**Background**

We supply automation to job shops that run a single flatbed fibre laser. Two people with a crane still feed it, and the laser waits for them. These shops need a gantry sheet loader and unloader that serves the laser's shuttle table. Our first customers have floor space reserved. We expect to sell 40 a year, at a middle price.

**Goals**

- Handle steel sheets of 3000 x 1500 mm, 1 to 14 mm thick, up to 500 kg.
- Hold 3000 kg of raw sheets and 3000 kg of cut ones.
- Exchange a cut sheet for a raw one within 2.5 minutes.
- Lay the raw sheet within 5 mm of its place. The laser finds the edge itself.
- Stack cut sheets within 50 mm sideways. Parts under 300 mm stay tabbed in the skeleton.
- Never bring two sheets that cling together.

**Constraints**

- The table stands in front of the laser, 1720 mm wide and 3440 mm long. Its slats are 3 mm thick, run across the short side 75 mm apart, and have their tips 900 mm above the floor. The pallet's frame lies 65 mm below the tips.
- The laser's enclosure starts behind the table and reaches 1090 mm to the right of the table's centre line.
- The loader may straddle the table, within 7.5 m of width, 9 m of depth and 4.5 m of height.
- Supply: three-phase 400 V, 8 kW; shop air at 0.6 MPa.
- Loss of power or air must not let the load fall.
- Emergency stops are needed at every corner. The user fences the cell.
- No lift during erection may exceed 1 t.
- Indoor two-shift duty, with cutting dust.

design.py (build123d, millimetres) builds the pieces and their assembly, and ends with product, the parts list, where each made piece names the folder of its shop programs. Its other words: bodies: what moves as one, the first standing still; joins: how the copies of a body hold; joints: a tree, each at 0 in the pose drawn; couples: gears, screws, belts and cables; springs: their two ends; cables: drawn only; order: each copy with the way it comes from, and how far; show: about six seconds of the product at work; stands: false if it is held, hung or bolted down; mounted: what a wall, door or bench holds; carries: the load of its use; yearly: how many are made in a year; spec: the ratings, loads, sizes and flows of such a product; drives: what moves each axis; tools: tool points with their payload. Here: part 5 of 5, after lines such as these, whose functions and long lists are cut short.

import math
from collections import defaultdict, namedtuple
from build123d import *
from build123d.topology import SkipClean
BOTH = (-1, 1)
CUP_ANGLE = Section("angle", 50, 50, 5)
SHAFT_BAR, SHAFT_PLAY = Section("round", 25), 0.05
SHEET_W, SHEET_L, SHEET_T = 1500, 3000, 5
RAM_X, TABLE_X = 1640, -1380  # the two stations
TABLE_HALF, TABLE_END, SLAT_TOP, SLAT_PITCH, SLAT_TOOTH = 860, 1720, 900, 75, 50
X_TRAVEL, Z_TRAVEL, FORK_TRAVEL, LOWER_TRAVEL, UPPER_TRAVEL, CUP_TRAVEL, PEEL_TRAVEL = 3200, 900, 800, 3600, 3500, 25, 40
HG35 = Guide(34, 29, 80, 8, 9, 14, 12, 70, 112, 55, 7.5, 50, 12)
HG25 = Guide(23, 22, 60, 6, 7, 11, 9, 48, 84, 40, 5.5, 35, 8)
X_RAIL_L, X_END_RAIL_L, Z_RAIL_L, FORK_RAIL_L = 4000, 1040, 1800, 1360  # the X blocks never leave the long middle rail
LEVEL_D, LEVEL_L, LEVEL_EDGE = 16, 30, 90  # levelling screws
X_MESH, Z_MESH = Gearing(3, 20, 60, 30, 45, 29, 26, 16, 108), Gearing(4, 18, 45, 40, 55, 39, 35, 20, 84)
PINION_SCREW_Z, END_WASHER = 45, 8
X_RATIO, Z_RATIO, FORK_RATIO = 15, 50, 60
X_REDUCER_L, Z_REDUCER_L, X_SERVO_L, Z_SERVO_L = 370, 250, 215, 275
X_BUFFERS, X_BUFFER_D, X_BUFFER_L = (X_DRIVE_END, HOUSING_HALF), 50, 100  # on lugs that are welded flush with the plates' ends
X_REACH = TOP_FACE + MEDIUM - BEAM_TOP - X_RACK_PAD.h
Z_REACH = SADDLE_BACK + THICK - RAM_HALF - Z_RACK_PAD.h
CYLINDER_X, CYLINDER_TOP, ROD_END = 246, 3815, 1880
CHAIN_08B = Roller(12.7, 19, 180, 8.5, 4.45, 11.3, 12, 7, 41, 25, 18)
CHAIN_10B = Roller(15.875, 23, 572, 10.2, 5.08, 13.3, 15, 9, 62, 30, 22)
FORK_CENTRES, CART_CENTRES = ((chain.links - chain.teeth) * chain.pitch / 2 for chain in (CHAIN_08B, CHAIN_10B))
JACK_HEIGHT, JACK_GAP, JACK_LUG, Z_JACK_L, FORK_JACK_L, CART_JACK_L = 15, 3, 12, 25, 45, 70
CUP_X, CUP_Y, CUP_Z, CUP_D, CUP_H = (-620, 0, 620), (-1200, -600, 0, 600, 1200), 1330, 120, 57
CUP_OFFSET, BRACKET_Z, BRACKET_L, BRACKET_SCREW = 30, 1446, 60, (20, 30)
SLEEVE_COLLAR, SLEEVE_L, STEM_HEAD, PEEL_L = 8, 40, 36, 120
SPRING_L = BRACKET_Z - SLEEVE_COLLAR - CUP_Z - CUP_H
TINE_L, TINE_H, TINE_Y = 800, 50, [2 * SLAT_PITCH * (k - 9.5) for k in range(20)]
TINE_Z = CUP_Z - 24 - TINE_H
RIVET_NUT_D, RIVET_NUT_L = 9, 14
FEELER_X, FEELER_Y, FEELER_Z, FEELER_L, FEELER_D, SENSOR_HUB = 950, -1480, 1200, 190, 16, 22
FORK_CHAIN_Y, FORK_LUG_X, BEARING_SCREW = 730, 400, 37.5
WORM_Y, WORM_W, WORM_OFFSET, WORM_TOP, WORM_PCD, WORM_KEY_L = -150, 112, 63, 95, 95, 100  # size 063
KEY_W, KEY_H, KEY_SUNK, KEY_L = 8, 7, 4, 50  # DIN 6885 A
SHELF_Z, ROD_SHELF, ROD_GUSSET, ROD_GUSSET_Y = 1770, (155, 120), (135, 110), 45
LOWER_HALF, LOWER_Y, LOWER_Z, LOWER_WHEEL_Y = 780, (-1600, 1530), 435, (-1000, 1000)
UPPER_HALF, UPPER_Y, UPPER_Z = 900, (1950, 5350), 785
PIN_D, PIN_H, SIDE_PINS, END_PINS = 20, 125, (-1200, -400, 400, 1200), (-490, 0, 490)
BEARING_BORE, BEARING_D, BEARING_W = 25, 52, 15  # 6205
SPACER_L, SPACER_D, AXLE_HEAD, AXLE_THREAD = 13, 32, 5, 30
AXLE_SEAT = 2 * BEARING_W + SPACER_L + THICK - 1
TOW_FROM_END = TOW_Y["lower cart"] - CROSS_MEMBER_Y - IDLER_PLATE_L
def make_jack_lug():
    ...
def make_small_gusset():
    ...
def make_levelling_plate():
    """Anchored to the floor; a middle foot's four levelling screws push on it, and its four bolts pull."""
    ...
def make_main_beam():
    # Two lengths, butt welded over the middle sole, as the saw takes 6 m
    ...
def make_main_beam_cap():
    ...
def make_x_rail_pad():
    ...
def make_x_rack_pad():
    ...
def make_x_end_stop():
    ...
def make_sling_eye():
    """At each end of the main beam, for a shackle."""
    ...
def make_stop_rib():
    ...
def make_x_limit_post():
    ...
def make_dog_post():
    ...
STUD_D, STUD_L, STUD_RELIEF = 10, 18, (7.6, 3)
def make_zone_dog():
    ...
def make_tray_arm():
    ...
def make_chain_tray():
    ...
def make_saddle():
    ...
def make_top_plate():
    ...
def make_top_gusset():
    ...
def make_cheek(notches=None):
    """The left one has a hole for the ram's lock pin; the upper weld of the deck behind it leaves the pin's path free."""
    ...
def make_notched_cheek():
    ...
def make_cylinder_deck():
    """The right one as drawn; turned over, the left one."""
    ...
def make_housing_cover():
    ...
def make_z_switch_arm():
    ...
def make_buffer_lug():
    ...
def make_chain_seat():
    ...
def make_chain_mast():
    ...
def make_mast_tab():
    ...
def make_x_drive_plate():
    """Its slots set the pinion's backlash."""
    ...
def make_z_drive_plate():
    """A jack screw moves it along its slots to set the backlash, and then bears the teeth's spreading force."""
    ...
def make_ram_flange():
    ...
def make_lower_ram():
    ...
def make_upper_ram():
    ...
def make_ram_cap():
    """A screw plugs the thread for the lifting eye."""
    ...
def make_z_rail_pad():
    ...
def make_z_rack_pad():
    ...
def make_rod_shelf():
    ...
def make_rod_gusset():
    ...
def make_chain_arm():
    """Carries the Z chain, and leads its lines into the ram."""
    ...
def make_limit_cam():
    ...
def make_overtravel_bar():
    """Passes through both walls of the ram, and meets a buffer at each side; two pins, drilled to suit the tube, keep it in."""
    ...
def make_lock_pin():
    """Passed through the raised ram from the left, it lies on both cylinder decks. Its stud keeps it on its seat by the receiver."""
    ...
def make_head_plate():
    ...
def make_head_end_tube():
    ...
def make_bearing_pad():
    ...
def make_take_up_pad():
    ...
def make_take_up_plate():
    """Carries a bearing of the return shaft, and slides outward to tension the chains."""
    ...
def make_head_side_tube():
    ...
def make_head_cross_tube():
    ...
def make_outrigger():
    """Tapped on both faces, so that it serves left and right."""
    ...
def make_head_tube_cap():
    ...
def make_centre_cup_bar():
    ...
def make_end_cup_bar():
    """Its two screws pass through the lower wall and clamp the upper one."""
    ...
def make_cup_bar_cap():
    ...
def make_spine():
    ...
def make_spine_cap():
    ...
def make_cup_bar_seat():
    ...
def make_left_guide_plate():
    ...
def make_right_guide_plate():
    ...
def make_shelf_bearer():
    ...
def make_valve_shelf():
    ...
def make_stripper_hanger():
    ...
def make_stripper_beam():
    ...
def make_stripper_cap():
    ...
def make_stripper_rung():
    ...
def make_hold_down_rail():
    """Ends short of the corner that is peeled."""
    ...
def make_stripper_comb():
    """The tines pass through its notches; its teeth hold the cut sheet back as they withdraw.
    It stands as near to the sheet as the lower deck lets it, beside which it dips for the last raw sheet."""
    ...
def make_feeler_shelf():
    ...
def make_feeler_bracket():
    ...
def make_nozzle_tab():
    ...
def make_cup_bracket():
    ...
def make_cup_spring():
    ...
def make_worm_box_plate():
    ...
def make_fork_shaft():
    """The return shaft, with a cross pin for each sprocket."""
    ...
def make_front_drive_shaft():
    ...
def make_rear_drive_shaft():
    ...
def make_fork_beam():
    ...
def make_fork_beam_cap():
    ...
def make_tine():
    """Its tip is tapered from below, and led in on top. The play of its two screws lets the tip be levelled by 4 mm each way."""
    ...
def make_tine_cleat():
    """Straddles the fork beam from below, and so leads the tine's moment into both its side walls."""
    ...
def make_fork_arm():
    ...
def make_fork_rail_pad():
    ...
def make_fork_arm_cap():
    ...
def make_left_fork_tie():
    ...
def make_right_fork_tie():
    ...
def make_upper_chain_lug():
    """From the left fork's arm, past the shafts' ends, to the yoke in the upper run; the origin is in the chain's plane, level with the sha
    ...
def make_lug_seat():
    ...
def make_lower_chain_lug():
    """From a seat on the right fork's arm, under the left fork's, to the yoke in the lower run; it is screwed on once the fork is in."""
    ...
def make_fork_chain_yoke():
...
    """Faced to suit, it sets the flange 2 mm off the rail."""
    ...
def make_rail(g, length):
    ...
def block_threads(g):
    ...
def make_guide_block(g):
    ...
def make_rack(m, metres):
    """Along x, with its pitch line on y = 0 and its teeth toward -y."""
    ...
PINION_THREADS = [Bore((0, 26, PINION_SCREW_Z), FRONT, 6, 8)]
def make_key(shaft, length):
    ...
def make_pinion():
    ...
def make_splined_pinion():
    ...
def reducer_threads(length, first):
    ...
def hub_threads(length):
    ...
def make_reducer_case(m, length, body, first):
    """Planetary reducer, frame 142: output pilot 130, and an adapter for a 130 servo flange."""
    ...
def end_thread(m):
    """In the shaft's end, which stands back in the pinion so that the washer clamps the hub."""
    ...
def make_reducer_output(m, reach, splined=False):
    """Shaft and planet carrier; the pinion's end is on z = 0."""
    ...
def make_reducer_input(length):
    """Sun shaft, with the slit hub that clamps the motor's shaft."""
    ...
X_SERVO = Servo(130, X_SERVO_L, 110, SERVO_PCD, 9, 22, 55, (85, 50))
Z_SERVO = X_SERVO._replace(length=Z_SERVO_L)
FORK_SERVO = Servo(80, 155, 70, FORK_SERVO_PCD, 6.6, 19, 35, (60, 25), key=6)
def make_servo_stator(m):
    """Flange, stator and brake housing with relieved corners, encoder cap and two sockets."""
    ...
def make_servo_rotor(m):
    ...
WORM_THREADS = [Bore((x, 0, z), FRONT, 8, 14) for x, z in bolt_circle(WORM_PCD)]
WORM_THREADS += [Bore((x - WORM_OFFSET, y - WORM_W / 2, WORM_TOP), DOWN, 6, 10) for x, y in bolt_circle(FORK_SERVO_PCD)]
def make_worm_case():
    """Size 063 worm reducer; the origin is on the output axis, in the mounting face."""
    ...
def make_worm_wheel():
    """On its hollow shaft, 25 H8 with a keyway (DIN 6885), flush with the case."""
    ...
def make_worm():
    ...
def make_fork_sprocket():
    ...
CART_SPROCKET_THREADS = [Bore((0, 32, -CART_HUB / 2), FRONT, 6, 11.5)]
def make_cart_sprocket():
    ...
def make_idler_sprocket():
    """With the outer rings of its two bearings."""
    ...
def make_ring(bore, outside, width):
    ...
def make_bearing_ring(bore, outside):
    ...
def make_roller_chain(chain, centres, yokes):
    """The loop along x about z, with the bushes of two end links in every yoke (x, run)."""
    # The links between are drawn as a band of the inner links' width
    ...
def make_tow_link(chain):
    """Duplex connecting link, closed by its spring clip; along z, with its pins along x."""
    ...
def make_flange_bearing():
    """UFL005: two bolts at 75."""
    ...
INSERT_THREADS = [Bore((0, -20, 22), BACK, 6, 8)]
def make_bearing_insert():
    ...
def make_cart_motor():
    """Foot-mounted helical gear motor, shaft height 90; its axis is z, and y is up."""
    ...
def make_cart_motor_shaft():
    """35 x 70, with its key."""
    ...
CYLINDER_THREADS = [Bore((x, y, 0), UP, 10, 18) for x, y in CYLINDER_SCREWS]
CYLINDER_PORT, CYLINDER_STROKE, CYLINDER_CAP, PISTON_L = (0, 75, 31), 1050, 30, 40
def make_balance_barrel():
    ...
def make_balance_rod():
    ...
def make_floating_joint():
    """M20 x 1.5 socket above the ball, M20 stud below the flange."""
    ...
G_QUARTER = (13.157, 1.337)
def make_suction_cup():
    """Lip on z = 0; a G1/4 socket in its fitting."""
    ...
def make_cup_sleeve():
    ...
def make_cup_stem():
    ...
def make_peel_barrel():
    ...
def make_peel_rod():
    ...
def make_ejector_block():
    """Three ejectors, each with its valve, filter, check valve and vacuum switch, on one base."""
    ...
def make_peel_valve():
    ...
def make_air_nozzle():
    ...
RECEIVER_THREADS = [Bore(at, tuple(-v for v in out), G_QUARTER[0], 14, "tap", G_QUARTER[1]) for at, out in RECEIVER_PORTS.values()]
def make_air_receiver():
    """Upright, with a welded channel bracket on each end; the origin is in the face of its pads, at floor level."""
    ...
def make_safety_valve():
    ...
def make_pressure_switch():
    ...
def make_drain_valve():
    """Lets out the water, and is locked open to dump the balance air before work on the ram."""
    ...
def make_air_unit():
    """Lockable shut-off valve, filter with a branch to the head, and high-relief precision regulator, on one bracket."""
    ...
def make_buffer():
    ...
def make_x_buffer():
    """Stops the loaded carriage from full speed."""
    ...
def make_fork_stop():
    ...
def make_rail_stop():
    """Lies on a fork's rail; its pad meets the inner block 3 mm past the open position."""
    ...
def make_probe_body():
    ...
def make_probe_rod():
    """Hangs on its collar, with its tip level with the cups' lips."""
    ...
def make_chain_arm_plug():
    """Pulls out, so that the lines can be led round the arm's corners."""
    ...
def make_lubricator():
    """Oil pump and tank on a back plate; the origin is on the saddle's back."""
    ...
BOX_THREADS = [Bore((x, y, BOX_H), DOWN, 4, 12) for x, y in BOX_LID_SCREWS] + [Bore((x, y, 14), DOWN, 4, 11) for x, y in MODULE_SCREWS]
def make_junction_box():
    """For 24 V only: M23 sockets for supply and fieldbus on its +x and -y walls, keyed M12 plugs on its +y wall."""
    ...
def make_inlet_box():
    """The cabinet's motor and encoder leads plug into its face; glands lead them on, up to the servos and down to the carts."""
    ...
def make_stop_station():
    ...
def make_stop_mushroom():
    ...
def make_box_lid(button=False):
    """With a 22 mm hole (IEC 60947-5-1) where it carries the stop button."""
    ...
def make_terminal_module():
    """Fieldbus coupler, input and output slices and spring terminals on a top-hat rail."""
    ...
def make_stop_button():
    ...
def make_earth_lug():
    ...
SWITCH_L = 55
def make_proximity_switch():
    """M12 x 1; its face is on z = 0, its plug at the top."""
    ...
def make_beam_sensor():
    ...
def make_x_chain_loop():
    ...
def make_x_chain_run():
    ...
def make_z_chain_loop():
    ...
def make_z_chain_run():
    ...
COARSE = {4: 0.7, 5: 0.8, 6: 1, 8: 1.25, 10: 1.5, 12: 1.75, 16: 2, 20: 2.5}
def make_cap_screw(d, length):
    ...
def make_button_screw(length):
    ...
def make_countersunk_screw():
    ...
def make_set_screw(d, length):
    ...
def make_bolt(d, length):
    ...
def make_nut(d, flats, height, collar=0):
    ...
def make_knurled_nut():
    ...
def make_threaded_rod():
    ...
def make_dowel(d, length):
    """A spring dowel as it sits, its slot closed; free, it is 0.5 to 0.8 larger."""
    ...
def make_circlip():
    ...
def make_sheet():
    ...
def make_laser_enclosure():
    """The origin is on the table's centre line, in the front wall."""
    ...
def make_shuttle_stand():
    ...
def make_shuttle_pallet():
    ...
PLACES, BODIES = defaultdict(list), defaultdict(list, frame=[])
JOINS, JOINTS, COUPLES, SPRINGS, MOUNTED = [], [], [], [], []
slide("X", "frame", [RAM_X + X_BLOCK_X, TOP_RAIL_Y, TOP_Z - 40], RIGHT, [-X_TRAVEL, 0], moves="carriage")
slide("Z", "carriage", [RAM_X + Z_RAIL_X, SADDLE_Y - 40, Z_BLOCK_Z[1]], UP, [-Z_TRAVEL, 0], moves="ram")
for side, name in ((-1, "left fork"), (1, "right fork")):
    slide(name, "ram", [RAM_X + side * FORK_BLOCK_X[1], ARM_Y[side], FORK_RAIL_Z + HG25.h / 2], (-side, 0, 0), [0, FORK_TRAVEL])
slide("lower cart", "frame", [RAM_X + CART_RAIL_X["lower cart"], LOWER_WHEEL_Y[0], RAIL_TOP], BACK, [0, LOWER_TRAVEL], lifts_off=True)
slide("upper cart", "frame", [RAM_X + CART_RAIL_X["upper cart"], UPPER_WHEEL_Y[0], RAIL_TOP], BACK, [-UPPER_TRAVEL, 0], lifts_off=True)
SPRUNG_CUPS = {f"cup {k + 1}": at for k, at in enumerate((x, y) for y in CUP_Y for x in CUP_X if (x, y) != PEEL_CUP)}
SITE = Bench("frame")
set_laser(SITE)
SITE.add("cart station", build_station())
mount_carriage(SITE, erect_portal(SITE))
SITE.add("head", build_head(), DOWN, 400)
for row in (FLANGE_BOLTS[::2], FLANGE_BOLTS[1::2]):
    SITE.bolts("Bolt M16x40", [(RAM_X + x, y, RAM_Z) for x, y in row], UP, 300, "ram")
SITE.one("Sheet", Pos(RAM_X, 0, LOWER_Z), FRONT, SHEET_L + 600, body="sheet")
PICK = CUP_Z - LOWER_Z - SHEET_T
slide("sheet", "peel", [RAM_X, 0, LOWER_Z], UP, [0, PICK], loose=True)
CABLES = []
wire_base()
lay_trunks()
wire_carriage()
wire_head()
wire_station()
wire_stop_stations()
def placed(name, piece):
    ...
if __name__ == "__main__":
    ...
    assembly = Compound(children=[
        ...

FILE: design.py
        *placed("Main beam", make_main_beam()),  # Main beam
        *placed("Main beam cap", make_main_beam_cap()),  # Main beam cap
        *placed("X rack pad", make_x_rack_pad()),  # X rack pad
        *placed("X end stop", make_x_end_stop()),  # X end stop
        *placed("Stop rib", make_stop_rib()),  # Stop rib
        *placed("Sling eye", make_sling_eye()),  # Sling eye
        *placed("Tray arm", make_tray_arm()),  # Tray arm
        *placed("Chain tray", make_chain_tray()),  # Chain tray
        *placed("Track beam", make_track_beam()),  # Track beam
        *placed("Track cap", make_track_cap()),  # Track cap
        *placed("Cross member", make_cross_member()),  # Cross member
        *placed("Lower motor plate", make_lower_motor_plate()),  # Lower motor plate
        *placed("Upper motor plate", make_upper_motor_plate()),  # Upper motor plate
        *placed("Idler stub", make_idler_stub()),  # Idler stub
        *placed("Cart stop", make_cart_stop()),  # Cart stop
        *placed("Halt post", make_halt_post()),  # Halt post
        *placed("Halt post cap", make_cup_bar_cap()),  # Halt post cap
        *placed("Lower side tube", make_lower_side_tube()),  # Lower side tube
        *placed("Lower tube cap", make_lower_tube_cap()),  # Lower tube cap
        *placed("Lower pin tube", make_lower_pin_tube()),  # Lower pin tube
        *placed("Lower joist", make_lower_joist()),  # Lower joist
        *placed("Lower deck", make_lower_deck()),  # Lower deck
        *placed("Lower leg", make_lower_leg()),  # Lower leg
        *placed("Upper tube cap", make_upper_tube_cap()),  # Upper tube cap
        *placed("Upper joist", make_upper_joist()),  # Upper joist
        *placed("Upper deck", make_upper_deck()),  # Upper deck
        *placed("Upper post", make_upper_post()),  # Upper post
        *placed("Upper leg", make_upper_leg()),  # Upper leg
        *placed("Wheel guard", make_wheel_guard()),  # Wheel guard
        *placed("Saddle", make_saddle()),  # Saddle
        *placed("Top gusset", make_top_gusset()),  # Top gusset
        *placed("Cheek", make_cheek()),  # Cheek
        *placed("Notched cheek", make_notched_cheek()),  # Notched cheek
        *placed("Jack lug", make_jack_lug()),  # Jack lug
        *placed("Cylinder deck", make_cylinder_deck()),  # Cylinder deck
        *placed("Housing cover", make_housing_cover()),  # Housing cover
        *placed("Chain seat", make_chain_seat()),  # Chain seat
        *placed("Chain mast", make_chain_mast()),  # Chain mast
        *placed("Mast tab", make_mast_tab()),  # Mast tab
        *placed("Ram flange", make_ram_flange()),  # Ram flange
        *placed("Lower ram", make_lower_ram()),  # Lower ram
        *placed("Upper ram", make_upper_ram()),  # Upper ram
        *placed("Ram cap", make_ram_cap()),  # Ram cap
        *placed("Z rail pad", make_z_rail_pad()),  # Z rail pad
        *placed("Z rack pad", make_z_rack_pad()),  # Z rack pad
        *placed("Rod shelf", make_rod_shelf()),  # Rod shelf
        *placed("Rod gusset", make_rod_gusset()),  # Rod gusset
        *placed("Chain arm", make_chain_arm()),  # Chain arm
        *placed("Head plate", make_head_plate()),  # Head plate
        *placed("Head end tube", make_head_end_tube()),  # Head end tube
        *placed("Head side tube", make_head_side_tube()),  # Head side tube
        *placed("Head cross tube", make_head_cross_tube()),  # Head cross tube
        *placed("Head tube cap", make_head_tube_cap()),  # Head tube cap
        *placed("Bearing pad", make_bearing_pad()),  # Bearing pad
        *placed("Take-up pad", make_take_up_pad()),  # Take-up pad
        *placed("Take-up plate", make_take_up_plate()),  # Take-up plate
        *placed("Outrigger", make_outrigger()),  # Outrigger
        *placed("Spine", make_spine()),  # Spine
        *placed("Spine cap", make_spine_cap()),  # Spine cap
        *placed("Centre cup bar", make_centre_cup_bar()),  # Centre cup bar
        *placed("End cup bar", make_end_cup_bar()),  # End cup bar
        *placed("Cup bar cap", make_cup_bar_cap()),  # Cup bar cap
        *placed("Cup bar seat", make_cup_bar_seat()),  # Cup bar seat
        *placed("Cup bracket", make_cup_bracket()),  # Cup bracket
        *placed("Shelf bearer", make_shelf_bearer()),  # Shelf bearer
        *placed("Valve shelf", make_valve_shelf()),  # Valve shelf
        *placed("Worm box plate", make_worm_box_plate()),  # Worm box plate
        *placed("Stripper hanger", make_stripper_hanger()),  # Stripper hanger
        *placed("Stripper beam", make_stripper_beam()),  # Stripper beam
        *placed("Stripper cap", make_stripper_cap()),  # Stripper cap
        *placed("Stripper rung", make_stripper_rung()),  # Stripper rung
        *placed("Hold-down rail", make_hold_down_rail()),  # Hold-down rail
        *placed("Stripper comb", make_stripper_comb()),  # Stripper comb
        *placed("Fork beam", make_fork_beam()),  # Fork beam
        *placed("Fork beam cap", make_fork_beam_cap()),  # Fork beam cap
        *placed("Fork arm", make_fork_arm()),  # Fork arm
        *placed("Fork arm cap", make_fork_arm_cap()),  # Fork arm cap
        *placed("Left fork tie", make_left_fork_tie()),  # Left fork tie
        *placed("Right fork tie", make_right_fork_tie()),  # Right fork tie
        *placed("Tine", make_tine()),  # Tine
        *placed("Tine cleat", make_tine_cleat()),  # Tine cleat
        *placed("Fork rail pad", make_fork_rail_pad()),  # Fork rail pad
        *placed("Upper chain lug", make_upper_chain_lug()),  # Upper chain lug
        *placed("Lower chain lug", make_lower_chain_lug()),  # Lower chain lug
        *placed("Lug seat", make_lug_seat()),  # Lug seat
        *placed("Inner rail", make_inner_rail()),  # Inner rail
        *placed("Outer rail", make_outer_rail()),  # Outer rail
        *placed("Upper side tube", make_upper_side_tube()),  # Upper side tube
        *placed("Lower tow lug", make_lower_tow_lug()),  # Lower tow lug
        *placed("Upper tow lug", make_upper_tow_lug()),  # Upper tow lug
        *placed("Fork chain yoke", make_fork_chain_yoke()),  # Fork chain yoke
        *placed("Cart chain yoke", make_cart_chain_yoke()),  # Cart chain yoke
        *placed("Levelling plate", make_levelling_plate()),  # Levelling plate
        *placed("X rail pad", make_x_rail_pad()),  # X rail pad
        *placed("X limit post", make_x_limit_post()),  # X limit post
        *placed("Sleeper", make_sleeper()),  # Sleeper
        *placed("Track shoe", make_track_shoe()),  # Track shoe
        *placed("Stop tie", make_stop_tie()),  # Stop tie
        *placed("Idler plate", make_idler_plate()),  # Idler plate
        *placed("Idler slide", make_idler_slide()),  # Idler slide
        *placed("Track jack lug", make_jack_lug()),  # Track jack lug
        *placed("Chain guide", make_chain_guide()),  # Chain guide
        *placed("Guide arm", make_guide_arm()),  # Guide arm
        *placed("Cart cam", make_cart_cam()),  # Cart cam
        *placed("Floor pan", make_floor_pan()),  # Floor pan
        *placed("X drive plate", make_x_drive_plate()),  # X drive plate
        *placed("Z drive plate", make_z_drive_plate()),  # Z drive plate
        *placed("Limit cam", make_limit_cam()),  # Limit cam
        *placed("Ram rib", make_small_gusset()),  # Ram rib
        *placed("Idler rib", make_small_gusset()),  # Idler rib
        *placed("Carriage buffer lug", make_buffer_lug()),  # Carriage buffer lug
        *placed("Drive buffer lug", make_buffer_lug()),  # Drive buffer lug
        *placed("Track buffer lug", make_buffer_lug()),  # Track buffer lug
        *placed("Dog post", make_dog_post()),  # Dog post
        *placed("Top plate", make_top_plate()),  # Top plate
        *placed("Z switch arm", make_z_switch_arm()),  # Z switch arm
        *placed("Left guide plate", make_left_guide_plate()),  # Left guide plate
        *placed("Right guide plate", make_right_guide_plate()),  # Right guide plate
        *placed("Feeler bracket", make_feeler_bracket()),  # Feeler bracket
        *placed("Feeler shelf", make_feeler_shelf()),  # Feeler shelf
        *placed("Nozzle tab", make_nozzle_tab()),  # Nozzle tab
        *placed("Cart switch tab", make_cart_switch_tab()),  # Cart switch tab
        *placed("Zone dog", make_zone_dog()),  # Zone dog
        *placed("Locating pin", make_locating_pin()),  # Locating pin
        *placed("Lock pin", make_lock_pin()),  # Lock pin
        *placed("Cart wheel", make_cart_wheel()),  # Cart wheel
        *placed("Wheel spacer", make_wheel_spacer()),  # Wheel spacer
        *placed("Fork shaft", make_fork_shaft()),  # Fork shaft
        *placed("Front drive shaft", make_front_drive_shaft()),  # Front drive shaft
        *placed("Rear drive shaft", make_rear_drive_shaft()),  # Rear drive shaft
        *placed("Overtravel bar", make_overtravel_bar()),  # Overtravel bar
        *placed("Wheel axle", make_wheel_axle()),  # Wheel axle
        *placed("Cup spring", make_cup_spring()),  # Cup spring
        *placed("X rail", make_rail(HG35, X_RAIL_L)),  # X rail
        *placed("X end rail", make_rail(HG35, X_END_RAIL_L)),  # X end rail
        *placed("X block", make_guide_block(HG35)),  # X block
        *placed("Z rail", make_rail(HG35, Z_RAIL_L)),  # Z rail
        *placed("Z block", make_guide_block(HG35)),  # Z block
        *placed("Fork rail", make_rail(HG25, FORK_RAIL_L)),  # Fork rail
        *placed("Fork block", make_guide_block(HG25)),  # Fork block
        *placed("X rack", make_rack(X_MESH, metres=2)),  # X rack
        *placed("Z rack", make_rack(Z_MESH, metres=1)),  # Z rack
        *placed("Pinion", make_pinion()),  # Pinion
        *placed("Splined pinion", make_splined_pinion()),  # Splined pinion
        *placed("End washer", make_ring(11, 50, END_WASHER)),  # End washer
        *placed("Key", make_key(X_MESH.bore, KEY_L)),  # Key
        *placed("Long key", make_key(SHAFT_BAR.w, WORM_KEY_L)),  # Long key
        *placed("X servo stator", make_servo_stator(X_SERVO)),  # X servo stator
        *placed("X servo rotor", make_servo_rotor(X_SERVO)),  # X servo rotor
        *placed("Z servo stator", make_servo_stator(Z_SERVO)),  # Z servo stator
        *placed("Z servo rotor", make_servo_rotor(Z_SERVO)),  # Z servo rotor
        *placed("Fork servo stator", make_servo_stator(FORK_SERVO)),  # Fork servo stator
        *placed("Fork servo rotor", make_servo_rotor(FORK_SERVO)),  # Fork servo rotor
        *placed("X reducer case", make_reducer_case(X_MESH, X_REDUCER_L, 168, 0)),  # X reducer case
        *placed("X reducer output", make_reducer_output(X_MESH, X_REACH)),  # X reducer output
        *placed("X reducer input", make_reducer_input(X_REDUCER_L)),  # X reducer input
        *placed("Z reducer case", make_reducer_case(Z_MESH, Z_REDUCER_L, 136, 45)),  # Z reducer case
        *placed("Z reducer output", make_reducer_output(Z_MESH, Z_REACH, splined=True)),  # Z reducer output
        *placed("Z reducer input", make_reducer_input(Z_REDUCER_L)),  # Z reducer input
        *placed("Worm reducer case", make_worm_case()),  # Worm reducer case
        *placed("Worm wheel", make_worm_wheel()),  # Worm wheel
        *placed("Worm", make_worm()),  # Worm
        *placed("Fork sprocket", make_fork_sprocket()),  # Fork sprocket
        *placed("Fork chain", make_roller_chain(CHAIN_08B, FORK_CENTRES, [(s * FORK_LUG_X, -s) for s in BOTH])),  # Fork chain
        *placed("Fork tow link", make_tow_link(CHAIN_08B)),  # Fork tow link
        *placed("Flange bearing", make_flange_bearing()),  # Flange bearing
        *placed("Bearing insert", make_bearing_insert()),  # Bearing insert
        *placed("Cart gear motor", make_cart_motor()),  # Cart gear motor
        *placed("Cart motor shaft", make_cart_motor_shaft()),  # Cart motor shaft
        *placed("Cart sprocket", make_cart_sprocket()),  # Cart sprocket
        *placed("Idler sprocket", make_idler_sprocket()),  # Idler sprocket
        *placed("Idler bearing", make_ring(BEARING_BORE, 33.6, 2 * BEARING_W)),  # Idler bearing
        *placed("Cart chain", make_roller_chain(CHAIN_10B, CART_CENTRES, [(TOW_FROM_END - CART_CENTRES / 2, 1)])),  # Cart chain
        *placed("Cart tow link", make_tow_link(CHAIN_10B)),  # Cart tow link
        *placed("Balance cylinder", make_balance_barrel()),  # Balance cylinder
        *placed("Balance rod", make_balance_rod()),  # Balance rod
        *placed("Floating joint", make_floating_joint()),  # Floating joint
        *placed("Suction cup", make_suction_cup()),  # Suction cup
        *placed("Cup sleeve", make_cup_sleeve()),  # Cup sleeve
        *placed("Cup stem", make_cup_stem()),  # Cup stem
        *placed("Peel cylinder", make_peel_barrel()),  # Peel cylinder
        *placed("Peel rod", make_peel_rod()),  # Peel rod
        *placed("Ejector block", make_ejector_block()),  # Ejector block
        *placed("Peel valve", make_peel_valve()),  # Peel valve
        *placed("Air nozzle", make_air_nozzle()),  # Air nozzle
        *placed("Air receiver", make_air_receiver()),  # Air receiver
        *placed("Safety valve", make_safety_valve()),  # Safety valve
        *placed("Pressure switch", make_pressure_switch()),  # Pressure switch
        *placed("Drain valve", make_drain_valve()),  # Drain valve
        *placed("Air unit", make_air_unit()),  # Air unit
        *placed("Buffer", make_buffer()),  # Buffer
        *placed("X buffer", make_x_buffer()),  # X buffer
        *placed("Fork stop", make_fork_stop()),  # Fork stop
        *placed("Rail stop", make_rail_stop()),  # Rail stop
        *placed("Probe body", make_probe_body()),  # Probe body
        *placed("Probe rod", make_probe_rod()),  # Probe rod
        *placed("Cable bush", make_ring(44, 50, 13)),  # Cable bush
        *placed("Chain arm plug", make_chain_arm_plug()),  # Chain arm plug
        *placed("Earth lug", make_earth_lug()),  # Earth lug
        *placed("Lubricator", make_lubricator()),  # Lubricator
        *placed("Junction box", make_junction_box()),  # Junction box
        *placed("Inlet box", make_inlet_box()),  # Inlet box
        *placed("Stop station", make_stop_station()),  # Stop station
        *placed("Stop mushroom", make_stop_mushroom()),  # Stop mushroom
        *placed("Box lid", make_box_lid()),  # Box lid
        *placed("Stop button lid", make_box_lid(button=True)),  # Stop button lid
        *placed("Terminal module", make_terminal_module()),  # Terminal module
        *placed("Stop button", make_stop_button()),  # Stop button
        *placed("Stop button nut", make_nut(22, 27, 7)),  # Stop button nut
        *placed("Proximity switch", make_proximity_switch()),  # Proximity switch
        *placed("Beam sensor", make_beam_sensor()),  # Beam sensor
        *placed("X chain loop", make_x_chain_loop()),  # X chain loop
        *placed("X chain run", make_x_chain_run()),  # X chain run
        *placed("Z chain loop", make_z_chain_loop()),  # Z chain loop
        *placed("Z chain run", make_z_chain_run()),  # Z chain run
        *placed("Bearing outer ring", make_bearing_ring(33.7, BEARING_D)),  # Bearing outer ring
        *placed("Bearing inner ring", make_bearing_ring(BEARING_BORE, 33.6)),  # Bearing inner ring
        *placed("Circlip", make_circlip()),  # Circlip
        *placed("Screw M4x12", make_cap_screw(4, 12)),  # Screw M4x12
        *placed("Screw M4x16", make_cap_screw(4, 16)),  # Screw M4x16
        *placed("Screw M5x10", make_cap_screw(5, 10)),  # Screw M5x10
        *placed("Screw M5x12", make_cap_screw(5, 12)),  # Screw M5x12
        *placed("Screw M5x16", make_cap_screw(5, 16)),  # Screw M5x16
        *placed("Screw M5x25", make_cap_screw(5, 25)),  # Screw M5x25
        *placed("Screw M6x12", make_cap_screw(6, 12)),  # Screw M6x12
        *placed("Screw M6x16", make_cap_screw(6, 16)),  # Screw M6x16
        *placed("Screw M6x20", make_cap_screw(6, 20)),  # Screw M6x20
        *placed("Screw M6x35", make_cap_screw(6, 35)),  # Screw M6x35
        *placed("Screw M8x16", make_cap_screw(8, 16)),  # Screw M8x16
        *placed("Screw M8x20", make_cap_screw(8, 20)),  # Screw M8x20
        *placed("Brass screw M8x20", make_cap_screw(8, 20)),  # Brass screw M8x20
        *placed("Screw M8x25", make_cap_screw(8, 25)),  # Screw M8x25
        *placed("Screw M8x30", make_cap_screw(8, 30)),  # Screw M8x30
        *placed("Screw M8x45", make_cap_screw(8, 45)),  # Screw M8x45
        *placed("Screw M10x20", make_cap_screw(10, 20)),  # Screw M10x20
        *placed("Screw M10x30", make_cap_screw(10, 30)),  # Screw M10x30
        *placed("Screw M10x35", make_cap_screw(10, 35)),  # Screw M10x35
        *placed("Screw M12x35", make_cap_screw(12, 35)),  # Screw M12x35
        *placed("Screw M12x40", make_cap_screw(12, 40)),  # Screw M12x40
        *placed("Bolt M8x25", make_bolt(8, Z_JACK_L)),  # Bolt M8x25
        *placed("Bolt M8x45", make_bolt(8, FORK_JACK_L)),  # Bolt M8x45
        *placed("Bolt M8x70", make_bolt(8, CART_JACK_L)),  # Bolt M8x70
        *placed("Bolt M10x30", make_bolt(10, 30)),  # Bolt M10x30
        *placed("Bolt M16x35", make_bolt(16, 35)),  # Bolt M16x35
        *placed("Bolt M16x40", make_bolt(16, 40)),  # Bolt M16x40
        *placed("Dowel 8x40", make_dowel(8, 40)),  # Dowel 8x40
        *placed("Dowel 8x55", make_dowel(8, 55)),  # Dowel 8x55
        *placed("Dowel 12x16", make_dowel(12, 16)),  # Dowel 12x16
        *placed("Dowel 12x30", make_dowel(12, 30)),  # Dowel 12x30
        *placed("Nut M8", make_nut(8, 13, 6.8)),  # Nut M8
        *placed("Nut M16", make_nut(16, 24, 14.8)),  # Nut M16
        *placed("Locking nut M10", make_nut(10, 16, 8.4, collar=3)),  # Locking nut M10
        *placed("Locking nut M20", make_nut(20, 30, 18, collar=6)),  # Locking nut M20
        *placed("Washer M8", make_ring(8.4, 16, 1.6)),  # Washer M8
        *placed("Washer M12", make_ring(13, 24, 2.5)),  # Washer M12
        *placed("Washer M16", make_ring(17, 30, 3)),  # Washer M16
        *placed("Washer M20", make_ring(21, 37, 3)),  # Washer M20
        *placed("Button screw M6x10", make_button_screw(10)),  # Button screw M6x10
        *placed("Button screw M6x16", make_button_screw(16)),  # Button screw M6x16
        *placed("Rivet nut", make_ring(6, RIVET_NUT_D, RIVET_NUT_L)),  # Rivet nut
        *placed("Countersunk screw M6x30", make_countersunk_screw()),  # Countersunk screw M6x30
        *placed("Set screw M6x8", make_set_screw(6, 8)),  # Set screw M6x8
        *placed("Levelling screw", make_set_screw(LEVEL_D, LEVEL_L)),  # Levelling screw
        *placed("Lock nut M12", make_nut(12, 18, 6)),  # Lock nut M12
        *placed("Thin nut M20", make_nut(20, 30, 10)),  # Thin nut M20
        *placed("Knurled nut", make_knurled_nut()),  # Knurled nut
        *placed("Feeler rod", make_threaded_rod()),  # Feeler rod
        *placed("Sheet", make_sheet()),  # Sheet
        *placed("Laser enclosure", make_laser_enclosure()),  # Laser enclosure
        *placed("Shuttle stand", make_shuttle_stand()),  # Shuttle stand
        *placed("Shuttle pallet", make_shuttle_pallet()),  # Shuttle pallet
    ])


def made(names, finish, material="mild steel S235", folder=None, **more):
    return {name: {"folder": folder or name.lower().replace(" ", "_").replace("-", "_"), "material": material, "finish": finish, **more} for name in names.split(", ")}


def bought(name, finish, grams=None, material="steel", threads=(), **more):
    return {"bought": name, "finish": finish, "material": material, **({"grams": grams} if grams else {}), **({"threads": list(threads)} if threads else {}), **more}


def tapped(holes):
    return [{"male": False, "d": h.d, "pitch": h.pitch or COARSE[h.d], "from": list(h.at), "to": list(Vector(h.at) + Vector(h.along) * h.depth)} for h in holes]


def thread(male, d, pitch, z0, z1):
    return [{"male": male, "d": d, "pitch": pitch, "from": [0, 0, z0], "to": [0, 0, z1]}]


def stud_seats(piece):
    return tapped(h for h in piece.stock["holes"] if h.kind == "tap")


WHITE, TURQUOISE, BLACK, GREY = "#e6e8ec paint", "#08b0a8 paint", "#1b1d1d paint", "#3a3d3f paint"
STUD, NIPPLE = thread(True, STUD_D, COARSE[STUD_D], 0, -STUD_L), thread(True, *G_QUARTER, 0, -10)
X_GUIDE, Z_GUIDE, FORK_GUIDE = "linear guide HGH35CA on butted rails 1040 + 4000 + 1040", "linear guide HGH35CA on an 1800 rail", "linear guide HGH25CA on a 1360 rail"
X_MOTOR = "servo motor 130 flange 400 V 1.5 kW 5.7 N m 2500 rpm with brake and absolute encoder"
Z_MOTOR = "servo motor 130 flange 400 V 3 kW 11.5 N m 2500 rpm with 18 N m brake and absolute encoder"
FORK_MOTOR = "servo motor 80 flange 400 V 1 kW 3.2 N m 3000 rpm with brake and encoder"
CART_MOTOR = "helical gear motor 400 V 0.75 kW 60:1 23 rpm with brake, shaft 35 x 70"
X_REDUCER, WORM_REDUCER = f"planetary reducer frame 142 {X_RATIO}:1", f"worm reducer NMRV063 {FORK_RATIO}:1"
Z_REDUCER = f"planetary reducer frame 142 {Z_RATIO}:1 for rack drives, 650 N m, with taper roller bearings and splined shaft W40"
BALANCER, PEELER = f"air cylinder bore 100 stroke {CYLINDER_STROKE} with extended 25 rod", f"air cylinder bore 32 stroke {PEEL_TRAVEL} with hollow through rod"
COMPENSATOR, FLANGE_UNIT, IDLER = f"level compensator M20x1.5 G1/4 stroke {CUP_TRAVEL}", "flange bearing unit UFL005", "idler sprocket 10B 23 teeth on two 6205 bearings"
X_CARRIER, Z_CARRIER = "energy chain 50 x 88 R130", "energy chain 40 x 54 R140"
CONTACT_PROBE = f"plunger contact probe M20x1.5 stroke {CUP_TRAVEL} with 24 V switch"
ENCLOSURE = "die-cast enclosure 120 x 180 x 140 IP65"
STOP_STATION = "flat emergency stop station 24 V, two NC contacts, M12 plug"
BEARING = "BEARING 6205"
# Screws on the carriage, ram, head and drives go in with thread locker
CAP_SCREWS = "M4x12 M4x16 M5x10 M5x12 M5x16 M5x25 M6x12 M6x16 M6x20 M6x35 M8x16 M8x20 M8x25 M8x30 M8x45 M10x20 M10x30 M10x35 M12x35 M12x40"

# A cycle: take the sheet, lay it on the slats, fork it off again, and strip it onto the upper cart
LAY, SEAT = CUP_Z - SHEET_T - SLAT_TOP, 6
DIP, RIDE, UNLOAD = TINE_Z + TINE_H - SLAT_TOP + 8, TINE_Z + TINE_H - SLAT_TOP, TINE_Z - UPPER_Z - 10
# The forks close under a raw sheet once the tines clear the locating pins, and open just above the slats
OVER_PINS, OVER_SLATS = TINE_Z - LOWER_Z - PIN_H - 10, TINE_Z - SLAT_TOP - 10


def pressed(mm):
    return {name: mm for name in [*SPRUNG_CUPS, "peel", "probe"]}


SHOW = [
    {"move": {"Z": -PICK, "sheet": PICK}, "seconds": 0.7},
    {"move": {"Z": -PICK - SEAT, **pressed(SEAT)}, "seconds": 0.1},
    {"move": {"Z": -PICK, **pressed(0)}, "seconds": 0.1},
    {"move": {"Z": -OVER_PINS}, "seconds": 0.2},
    {"move": {"left fork": FORK_TRAVEL}, "seconds": 0.7},
    {"move": {"Z": 0}, "seconds": 0.6},
    {"move": {"X": TABLE_X - RAM_X, "upper cart": -UPPER_TRAVEL, "lower cart": LOWER_TRAVEL}, "seconds": 1.4},
    {"move": {"Z": -OVER_SLATS}, "seconds": 0.3},
    {"move": {"left fork": 0}, "seconds": 0.7},
    {"move": {"Z": -LAY}, "seconds": 0.1},
    {"move": {"Z": -DIP, "sheet": SLAT_TOP - LOWER_Z + DIP}, "seconds": 0.2},
    {"move": {"left fork": FORK_TRAVEL}, "seconds": 0.8},
    {"move": {"Z": -RIDE, "sheet": SLAT_TOP - LOWER_Z + RIDE}, "seconds": 0.1},
    {"move": {"Z": 0}, "seconds": 0.4},
    {"move": {"X": 0}, "seconds": 1.2},
    {"move": {"Z": -UNLOAD}, "seconds": 0.5},
    {"move": {"left fork": 0}, "seconds": 0.7},
    {"move": {"sheet": UPPER_Z - LOWER_Z + UNLOAD}, "seconds": 0.2},
]

product = {
    "name": "Gantry laser sheet loader",
    "yearly": 40,
    "pieces": {
        **made("Column foot, Column, Foot gusset, Cap plate, Cap rib, Knee gusset, Side beam, Side beam cap, Small gusset, Beam seat, Beam sole", WHITE),
        **made("Middle foot, Middle post, Receiver pad, Middle arm, Middle brace, Main beam, Main beam cap, X rack pad, X end stop, Stop rib, Sling eye, Tray arm, Chain tray", WHITE),
        **made("Track beam, Track cap, Cross member, Lower motor plate, Upper motor plate, Idler stub, Cart stop, Halt post", WHITE),
        **made("Lower side tube, Lower tube cap, Lower pin tube, Lower joist, Lower deck, Lower leg", WHITE),
        **made("Upper tube cap, Upper joist, Upper deck, Upper post, Upper leg, Wheel guard, Cart cam", WHITE),
        **made("Saddle, Top gusset, Cheek, Notched cheek, Jack lug, Cylinder deck, Housing cover, Chain seat, Chain mast, Mast tab", TURQUOISE),
        **made("Ram flange, Lower ram, Upper ram, Ram cap, Z rail pad, Z rack pad, Rod shelf, Rod gusset, Chain arm", TURQUOISE),
        **made("Head plate, Head end tube, Head side tube, Head cross tube, Head tube cap, Bearing pad, Take-up pad, Take-up plate, Outrigger, Spine, Spine cap", TURQUOISE),
        **made("Centre cup bar, End cup bar, Cup bar cap, Cup bar seat, Cup bracket, Shelf bearer, Valve shelf, Worm box plate", TURQUOISE),
        **made("Stripper hanger, Stripper beam, Stripper cap, Stripper rung, Hold-down rail, Stripper comb, Feeler shelf", TURQUOISE),
        **made("Fork beam, Fork beam cap, Fork rail pad, Fork arm, Fork arm cap, Left fork tie, Right fork tie", TURQUOISE),
        **made("Tine, Tine cleat, Upper chain lug, Lower chain lug, Lug seat, Fork chain yoke", TURQUOISE, "structural steel S355"),
        **made("Inner rail, Outer rail, Upper side tube, Lower tow lug, Upper tow lug, Cart chain yoke", WHITE, "structural steel S355"),
        **made("Levelling plate, X rail pad, X limit post, Sleeper, Track shoe, Stop tie, Idler plate, Idler slide, Chain guide, Guide arm, Floor pan", BLACK),
        **made("X drive plate, Z drive plate", GREY, "structural steel S355"),
        **made("Limit cam", "blackened steel"),
        **made("Ram rib", TURQUOISE, folder="small_gusset"),
        **made("Idler rib", BLACK, folder="small_gusset"),
        **made("Carriage buffer lug", TURQUOISE, folder="buffer_lug"),
        **made("Drive buffer lug", GREY, folder="buffer_lug"),
        **made("Track buffer lug", BLACK, folder="buffer_lug"),
        **made("Track jack lug", BLACK, folder="jack_lug"),
        **made("Halt post cap", WHITE, folder="cup_bar_cap"),
        **made("Dog post", WHITE, threads=stud_seats(make_dog_post())),
        **made("Top plate", TURQUOISE, threads=stud_seats(make_top_plate())),
        **made("Z switch arm", TURQUOISE, threads=stud_seats(make_z_switch_arm())),
        **made("Left guide plate", TURQUOISE, threads=stud_seats(make_left_guide_plate())),
        **made("Right guide plate", TURQUOISE, threads=stud_seats(make_right_guide_plate())),
        **made("Feeler bracket", TURQUOISE, threads=stud_seats(make_feeler_bracket())),
        **made("Nozzle tab", TURQUOISE, threads=stud_seats(make_nozzle_tab())),
        **made("Cart switch tab", WHITE, threads=stud_seats(make_cart_switch_tab())),
        **made("Zone dog", "brass", "brass C360", threads=STUD),
        **made("Locating pin", "blackened steel", "steel C45", threads=STUD),
        **made("Cart wheel, Wheel spacer", "blackened steel", "steel C45"),
        **made("Fork shaft, Front drive shaft, Rear drive shaft", "steel", "steel C45"),
        **made("Overtravel bar", "blackened steel", "alloy steel 42CrMo4"),  # bought quenched and tempered, as is the axles' bar
        **made("Lock pin", "blackened steel", "alloy steel 42CrMo4", threads=STUD),
        **made("Wheel axle", "blackened steel", "alloy steel 42CrMo4", threads=thread(True, 20, COARSE[20], -AXLE_SEAT - AXLE_RELIEF[1], -AXLE_SEAT - AXLE_THREAD)),
        **made("Cup spring", "stainless steel", "stainless steel 304"),
        "X rail": bought(X_GUIDE, "blackened steel", 25200),
        "X end rail": bought(X_GUIDE, "blackened steel", 6550),
        "X block": bought(X_GUIDE, "steel", 1450, threads=tapped(block_threads(HG35))),
        "Z rail": bought(Z_GUIDE, "blackened steel", 11300),
        "Z block": bought(Z_GUIDE, "steel", 1450, threads=tapped(block_threads(HG35))),
        "Fork rail": bought(FORK_GUIDE, "blackened steel", 4350),
        "Fork block": bought(FORK_GUIDE, "steel", 510, threads=tapped(block_threads(HG25))),
        "X rack": bought("hardened rack module 3, 29 x 29, 216 teeth", "steel", 11600),
        "Z rack": bought("hardened rack module 4, 39 x 39, 84 teeth", "steel", 11000),
        "Pinion": bought("hardened pinion module 3, 20 teeth, bore 30", "steel", 650, threads=tapped(PINION_THREADS)),
        "Splined pinion": bought("case-hardened pinion module 4, 18 teeth, splined bore DIN 5480 N40", "steel", 900),
        "End washer": bought("hardened shaft end washer 11 x 50 x 8", "blackened steel", 117),
        "Key": bought("parallel key DIN 6885 A 8 x 7 x 50", "steel", 21),
        "Long key": bought("parallel key DIN 6885 A 8 x 7 x 100", "steel", 43),
        "X servo stator": bought(X_MOTOR, BLACK, 6800),
        "X servo rotor": bought(X_MOTOR, "steel", 2900),
        "Z servo stator": bought(Z_MOTOR, BLACK, 10200),
        "Z servo rotor": bought(Z_MOTOR, "steel", 4300),
        "Fork servo stator": bought(FORK_MOTOR, BLACK, 3100),
        "Fork servo rotor": bought(FORK_MOTOR, "steel", 1100),
        "X reducer case": bought(X_REDUCER, GREY, 16000, threads=tapped(reducer_threads(X_REDUCER_L, 0))),
        "X reducer output": bought(X_REDUCER, "steel", 5000, threads=tapped(end_thread(X_MESH))),
        "X reducer input": bought(X_REDUCER, "steel", 1900, threads=tapped(hub_threads(X_REDUCER_L))),
        "Z reducer case": bought(Z_REDUCER, GREY, 12000, threads=tapped(reducer_threads(Z_REDUCER_L, 45))),
        "Z reducer output": bought(Z_REDUCER, "steel", 6100, threads=tapped(end_thread(Z_MESH))),

        "Z reducer input": bought(Z_REDUCER, "steel", 1400, threads=tapped(hub_threads(Z_REDUCER_L))),
        "Worm reducer case": bought(WORM_REDUCER, "#1f6f8f paint", 3600, "aluminium", tapped(WORM_THREADS)),
        "Worm wheel": bought(WORM_REDUCER, "bronze", 1950),
        "Worm": bought(WORM_REDUCER, "steel", 650),
        "Fork sprocket": bought("sprocket 08B 19 teeth, bore 25", "steel", 380),
        "Fork chain": bought(f"roller chain 08B-1, {CHAIN_08B.links - 2} links in two equal lengths", "blackened steel"),
        "Fork tow link": bought("roller chain connecting link 08B-2 with spring clip", "blackened steel", 14),
        "Flange bearing": bought(FLANGE_UNIT, "zinc", 170, "zinc"),
        "Bearing insert": bought(FLANGE_UNIT, "steel", 110, threads=tapped(INSERT_THREADS)),
        "Cart gear motor": bought(CART_MOTOR, GREY, 21000),
        "Cart motor shaft": bought(CART_MOTOR, "steel", 1700),
        "Cart sprocket": bought("sprocket 10B 23 teeth, bore 35, hub 60 long", "steel", 1650, threads=tapped(CART_SPROCKET_THREADS)),
        "Idler sprocket": bought(IDLER, "steel", 1050),
        "Idler bearing": bought(IDLER, "steel", 90),
        "Cart chain": bought(f"roller chain 10B-1, {CHAIN_10B.links - 1} links", "blackened steel"),
        "Cart tow link": bought("roller chain connecting link 10B-2 with spring clip", "blackened steel", 22),
        "Balance cylinder": bought(BALANCER, BLACK, 11000, threads=tapped(CYLINDER_THREADS)),
        "Balance rod": bought(BALANCER, "blackened steel", 8500, threads=thread(True, 20, 1.5, 16, -20)),
        "Floating joint": bought("floating joint M20x1.5", "blackened steel", 1000, threads=thread(True, 20, 2.5, 0, -42) + thread(False, 20, 1.5, ROD_END - SHELF_Z, ROD_END - SHELF_Z - 24)),
        "Suction cup": bought("suction cup 120 NBR with G1/4 fitting", "black rubber", 170, "rubber NBR", thread(False, *G_QUARTER, CUP_H, CUP_H - 13)),
        "Cup sleeve": bought(COMPENSATOR, "brass", 75, "brass", thread(True, 20, 1.5, 0, SLEEVE_L)),
        "Cup stem": bought(COMPENSATOR, "stainless steel", 240, threads=thread(True, *G_QUARTER, -SPRING_L - SLEEVE_COLLAR, -SPRING_L - SLEEVE_COLLAR - 10)),
        "Peel cylinder": bought(PEELER, "black anodised aluminium", 200, "aluminium", thread(True, 20, 1.5, CUP_ANGLE.wall, -14)),
        "Peel rod": bought(PEELER, "stainless steel", 380, threads=thread(True, *G_QUARTER, -SPRING_L - SLEEVE_COLLAR, -SPRING_L - SLEEVE_COLLAR - 10)),
        "Ejector block": bought("three-zone vacuum ejector block 24 V with check valves and vacuum switches", "#1c4f9c plastic", 1900, "aluminium"),
        "Peel valve": bought("twin solenoid valve 24 V 2 W G1/8", BLACK, 420, "aluminium"),
        "Air nozzle": bought("side-blowing air nozzle M12x1", "brass", 65, "brass", thread(True, 12, 1, 0, 20)),
        "Air receiver": bought("air receiver 90 l 10 bar EN 286-1 with wall brackets", WHITE, 29000, threads=tapped(RECEIVER_THREADS)),
        "Safety valve": bought("safety valve G1/4, 7 bar, 2000 l/min", "brass", 70, "brass", NIPPLE),
        "Pressure switch": bought("pressure switch G1/4 24 V, window 3.5 to 6.5 bar", "stainless steel", 120, threads=NIPPLE),
        "Drain valve": bought("lockable ball valve G1/4 with silencer", "brass", 190, "brass", NIPPLE),
        "Air unit": bought("lockable shut-off valve, air filter, check valve and high-relief precision regulator G1/2, relief flow 1000 l/min", GREY, 1400, "aluminium"),
        "Buffer": bought("polyurethane buffer 40 x 60 with M10 stud", "black rubber", 85, "rubber", thread(True, 10, 1.5, 0, -10)),
        "X buffer": bought(f"polyurethane buffer {X_BUFFER_D} x {X_BUFFER_L}, 90 Shore A, with M10 stud", "black rubber", 250, "rubber", thread(True, 10, 1.5, 0, -10)),
        "Fork stop": bought("rubber buffer 30 x 18 with M6 stud", "black rubber", 20, "rubber", thread(True, 6, 1, 0, -12)),
        "Rail stop": bought("steel end stop for a size 25 rail, with polyurethane pad", "blackened steel", 180),
        "Probe body": bought(CONTACT_PROBE, "black anodised aluminium", 110, "aluminium", thread(True, 20, 1.5, CUP_ANGLE.wall, -14)),
        "Probe rod": bought(CONTACT_PROBE, "stainless steel", 280),
        "Cable bush": bought("cable bush for a 50 hole", "black rubber", 9, "rubber"),
        "Chain arm plug": bought("ribbed plug for 70 x 70 x 5 tube", "#08b0a8 plastic", 18, "LDPE"),
        "Earth lug": bought("ring terminal M5, 6 mm2", "steel", 5, "copper"),
        "Lubricator": bought("automatic rack lubricator 24 V 10 W, two outlets", "grey plastic", 700, "PA6"),
        "Junction box": bought(ENCLOSURE + " with keyed sockets", "light grey paint", 1400, "aluminium", tapped(BOX_THREADS)),
        "Inlet box": bought("400 V power inlet connector box 120 x 250 x 70 IP65, divided, with five M23 power and three M23 encoder sockets", "light grey paint", 1900, "aluminium"),
        "Stop station": bought(STOP_STATION, "yellow plastic", 90, "PA6"),
        "Stop mushroom": bought(STOP_STATION, "red plastic", 12, "PA6"),
        "Box lid": bought("plain lid of " + ENCLOSURE, "light grey paint", 230, "aluminium"),
        "Stop button lid": bought("pierced lid of " + ENCLOSURE, "yellow paint", 225, "aluminium"),
        "Terminal module": bought("EtherCAT I/O and terminal block 24 V on a top-hat rail", "grey plastic", 420, "PA6"),
        "Stop button": bought("emergency stop button 22 mm, two NC contacts", "red plastic", 45, "PA6", thread(True, 22, 1.5, 0, -40)),
        "Stop button nut": bought("fixing nut M22x1.5 for push buttons", "black plastic", 3, "PA6", thread(False, 22, 1.5, 0, 7)),
        "Proximity switch": bought("inductive proximity switch M12x1 24 V PNP, 4 mm range on all metals", "steel", 25, threads=thread(True, 12, 1, 0, SWITCH_L - 8)),
        "Beam sensor": bought("through-beam light sensor head 24 V", "#1c3f8c paint", 70, "aluminium", thread(False, FEELER_D, 2, 22, -2)),
        "X chain loop": bought(X_CARRIER, "black plastic", 3400, "PA6-GF30"),
        "X chain run": bought(X_CARRIER, "black plastic", 1400, "PA6-GF30"),
        "Z chain loop": bought(Z_CARRIER, "black plastic", 1250, "PA6-GF30"),
        "Z chain run": bought(Z_CARRIER, "black plastic", 240, "PA6-GF30"),
        "Bearing outer ring": {"bought": BEARING},
        "Bearing inner ring": {"bought": BEARING},
        "Circlip": bought("circlip DIN 472 52 x 2", "blackened steel", 9, "spring steel", flexible=True),
        **{f"Screw {size}": {"bought": f"ISO4762 {size}"} for size in CAP_SCREWS.split()},
        **{f"Bolt {size}": {"bought": f"ISO4017 {size}"} for size in ("M8x25", "M8x45", "M8x70", "M10x30", "M16x35", "M16x40")},
        **{f"Dowel {size}": bought(f"spring dowel pin ISO 8752 {size}", "blackened steel") for size in ("8x40", "8x55", "12x16", "12x30")},
        **{f"Nut {size}": {"bought": f"ISO4032 {size}"} for size in ("M8", "M16")},
        **{f"Locking nut {size}": {"bought": f"ISO7040 {size}"} for size in ("M10", "M20")},
        **{f"Washer {size}": {"bought": f"ISO7089 {size}"} for size in ("M8", "M12", "M16", "M20")},
        **{f"Button screw {size}": {"bought": f"ISO7380 {size}"} for size in ("M6x10", "M6x16")},
        "Rivet nut": bought("blind rivet nut M6, flush head", "zinc steel", 4, threads=thread(False, 6, 1, 4, RIVET_NUT_L)),
        "Brass screw M8x20": bought("ISO4762 M8x20", "brass", material="brass"),
        "Countersunk screw M6x30": {"bought": "ISO10642 M6x30"},
        "Set screw M6x8": {"bought": "ISO4026 M6x8"},
        "Levelling screw": {"bought": f"ISO4026 M{LEVEL_D}x{LEVEL_L}"},
        "Lock nut M12": {"bought": "ISO4035 M12x1"},
        "Thin nut M20": {"bought": "ISO4035 M20x1.5"},
        "Knurled nut": bought("knurled lock nut M16, 40 across", "blackened steel", 85, threads=thread(False, FEELER_D, 2, 0, 12)),
        "Feeler rod": {"bought": f"ROD M{FEELER_D}x{FEELER_L}"},
        "Sheet": bought("steel sheet 3000 x 1500 x 5 with protective film", "#eef1f6 plastic", prop=True),
        "Laser enclosure": bought("enclosure of the 3015 flatbed laser", BLACK, 4500000, prop=True),
        "Shuttle stand": bought("shuttle table stand of the 3015 flatbed laser", BLACK, 600000, prop=True),
        "Shuttle pallet": bought("slatted pallet of the 3015 flatbed laser", BLACK, 280000, prop=True),
    },
    "bodies": BODIES,
    "joins": JOINS,
    "joints": JOINTS,
    "couples": COUPLES,
    "springs": SPRINGS,
    # Force = motor torque x ratio x efficiency / pitch radius: X 5.7 x 15 x 0.94 / 0.03, Z 11.5 x 50 x 0.94 / 0.036 (the balance
    # cylinders add 7.4 kN), forks 3.2 x 60 x 0.66 / 0.0386, carts 5.1 x 60 x 0.92 / 0.0583; peel 0.5 MPa on 639 mm2.
    # The peaks of the motors are those at their drives' current limits
    "drives": [
        {"joint": "X", "by": ["X servo stator-1", "X servo rotor-1"], "rated": 2680, "peak": 8000, "speed": 500, "brake": True},
        {"joint": "Z", "by": ["Z servo stator-1", "Z servo rotor-1"], "rated": 15000, "peak": 24000, "speed": 167, "brake": True},
        {"joint": "left fork", "by": ["Fork servo stator-1", "Fork servo rotor-1"], "rated": 3280, "peak": 4000, "speed": 200, "brake": True},
        {"joint": "lower cart", "by": ["Cart gear motor-1", "Cart motor shaft-1"], "rated": 4800, "peak": 7000, "speed": 142, "brake": True},
        {"joint": "upper cart", "by": ["Cart gear motor-2", "Cart motor shaft-2"], "rated": 4800, "peak": 7000, "speed": 142, "brake": True},
        {"joint": "peel", "by": ["Peel cylinder-1", "Peel rod-1"], "rated": 290, "peak": 320, "speed": 100, "brake": False},
    ],
    "tools": [{"on": "Head plate-1", "at": [RAM_X, 0, CUP_Z], "payload_kg": 500}],
    # The cabinet is left out. On the rear middle post, its five motor and three encoder leads plug into the inlet box, and its control
    # lead (24 V, EtherCAT, stop circuit) into the base box's free M23 socket.
    # Rails: 400 V three-phase behind the cabinet's isolator, 16 A breaker and type B RCD; 24 V 10 A from its supply, fused 4 A for each box.
    # Shop air, 0.6 MPa, comes through the air unit's lockable valve and filter. One hose goes from there to the ejectors and peel valve;
    # behind the check valve the regulator keeps 0.5 MPa in the receiver, which has a hose to each balance cylinder and a 0.7 MPa safety valve.
    # The receiver takes up the air that the cylinders push back as the ram sinks, and the regulator lets off the excess.
    # Earth: a core in each motor lead, and a 6 mm2 lead to a screw of its own on portal, carriage, head and track.
    # X servo: 400 V drive, 4 A (12 A peak), screened 4G1.5 with brake pair (24 V 0.8 A from the drive); encoder to that drive. X chain.
    # Z servo: 400 V drive, 8 A (14 A peak), screened 4G2.5 with brake pair (24 V 1 A from the drive); encoder to that drive. X chain.
    # Fork servo: 400 V drive, 2.6 A (3.2 A peak), screened 4G0.75 with brake pair; encoder to that drive. X and Z chains.
    # Cart motors: one 0.75 kW inverter each, 2 A (3 A peak), 7G1.5 with the brake on the inverter's relay. From the inlet box.
    # Fourteen proximity switches, two beam sensor heads, the contact probe, three vacuum switches: 24 V inputs of the I/O module in the nearest box.
    # Pressure switch: an input of the base box's module; outside its window Z is halted.
    # Ejector valves, peel and blow valve: 24 V 0.5 A outputs of the head's module. Lubricator: one such output of the carriage's.
    # Stop stations on the four columns and the track's two rear posts, and the button on the base box: two channels in series to the safety relay, which stops all five
    # drives, takes their torque off and drops the brakes.
    # The cell's fence and gate switches, which keep people from the forks, chains and carts, are in that circuit
    "cables": CABLES,
    "order": SITE.steps,
    "show": SHOW,
    "carries": [{"on": ["Upper deck-1"], "newtons": 29400}, {"on": ["Lower deck-1"], "newtons": 29400}],
    "stands": False,
    "mounted": MOUNTED,
    "spec": {
        "grams": 4000000,
        "volts": 400,
        "watts": 8000,
        # The ejectors draw 85 kPa, at which the 15 cups hold 14.4 kN; their switches allow lifting from 60 kPa, or twice the payload.
        "flows": [{"of": "air", "bar": 0.6, "in": [RAM_X, CUP_Y[0], CUP_Z + 30], "out": [RAM_X, CUP_Y[0], BRACKET_Z + SLEEVE_L + STEM_HEAD - 2], "bore": 5}],
    },
}
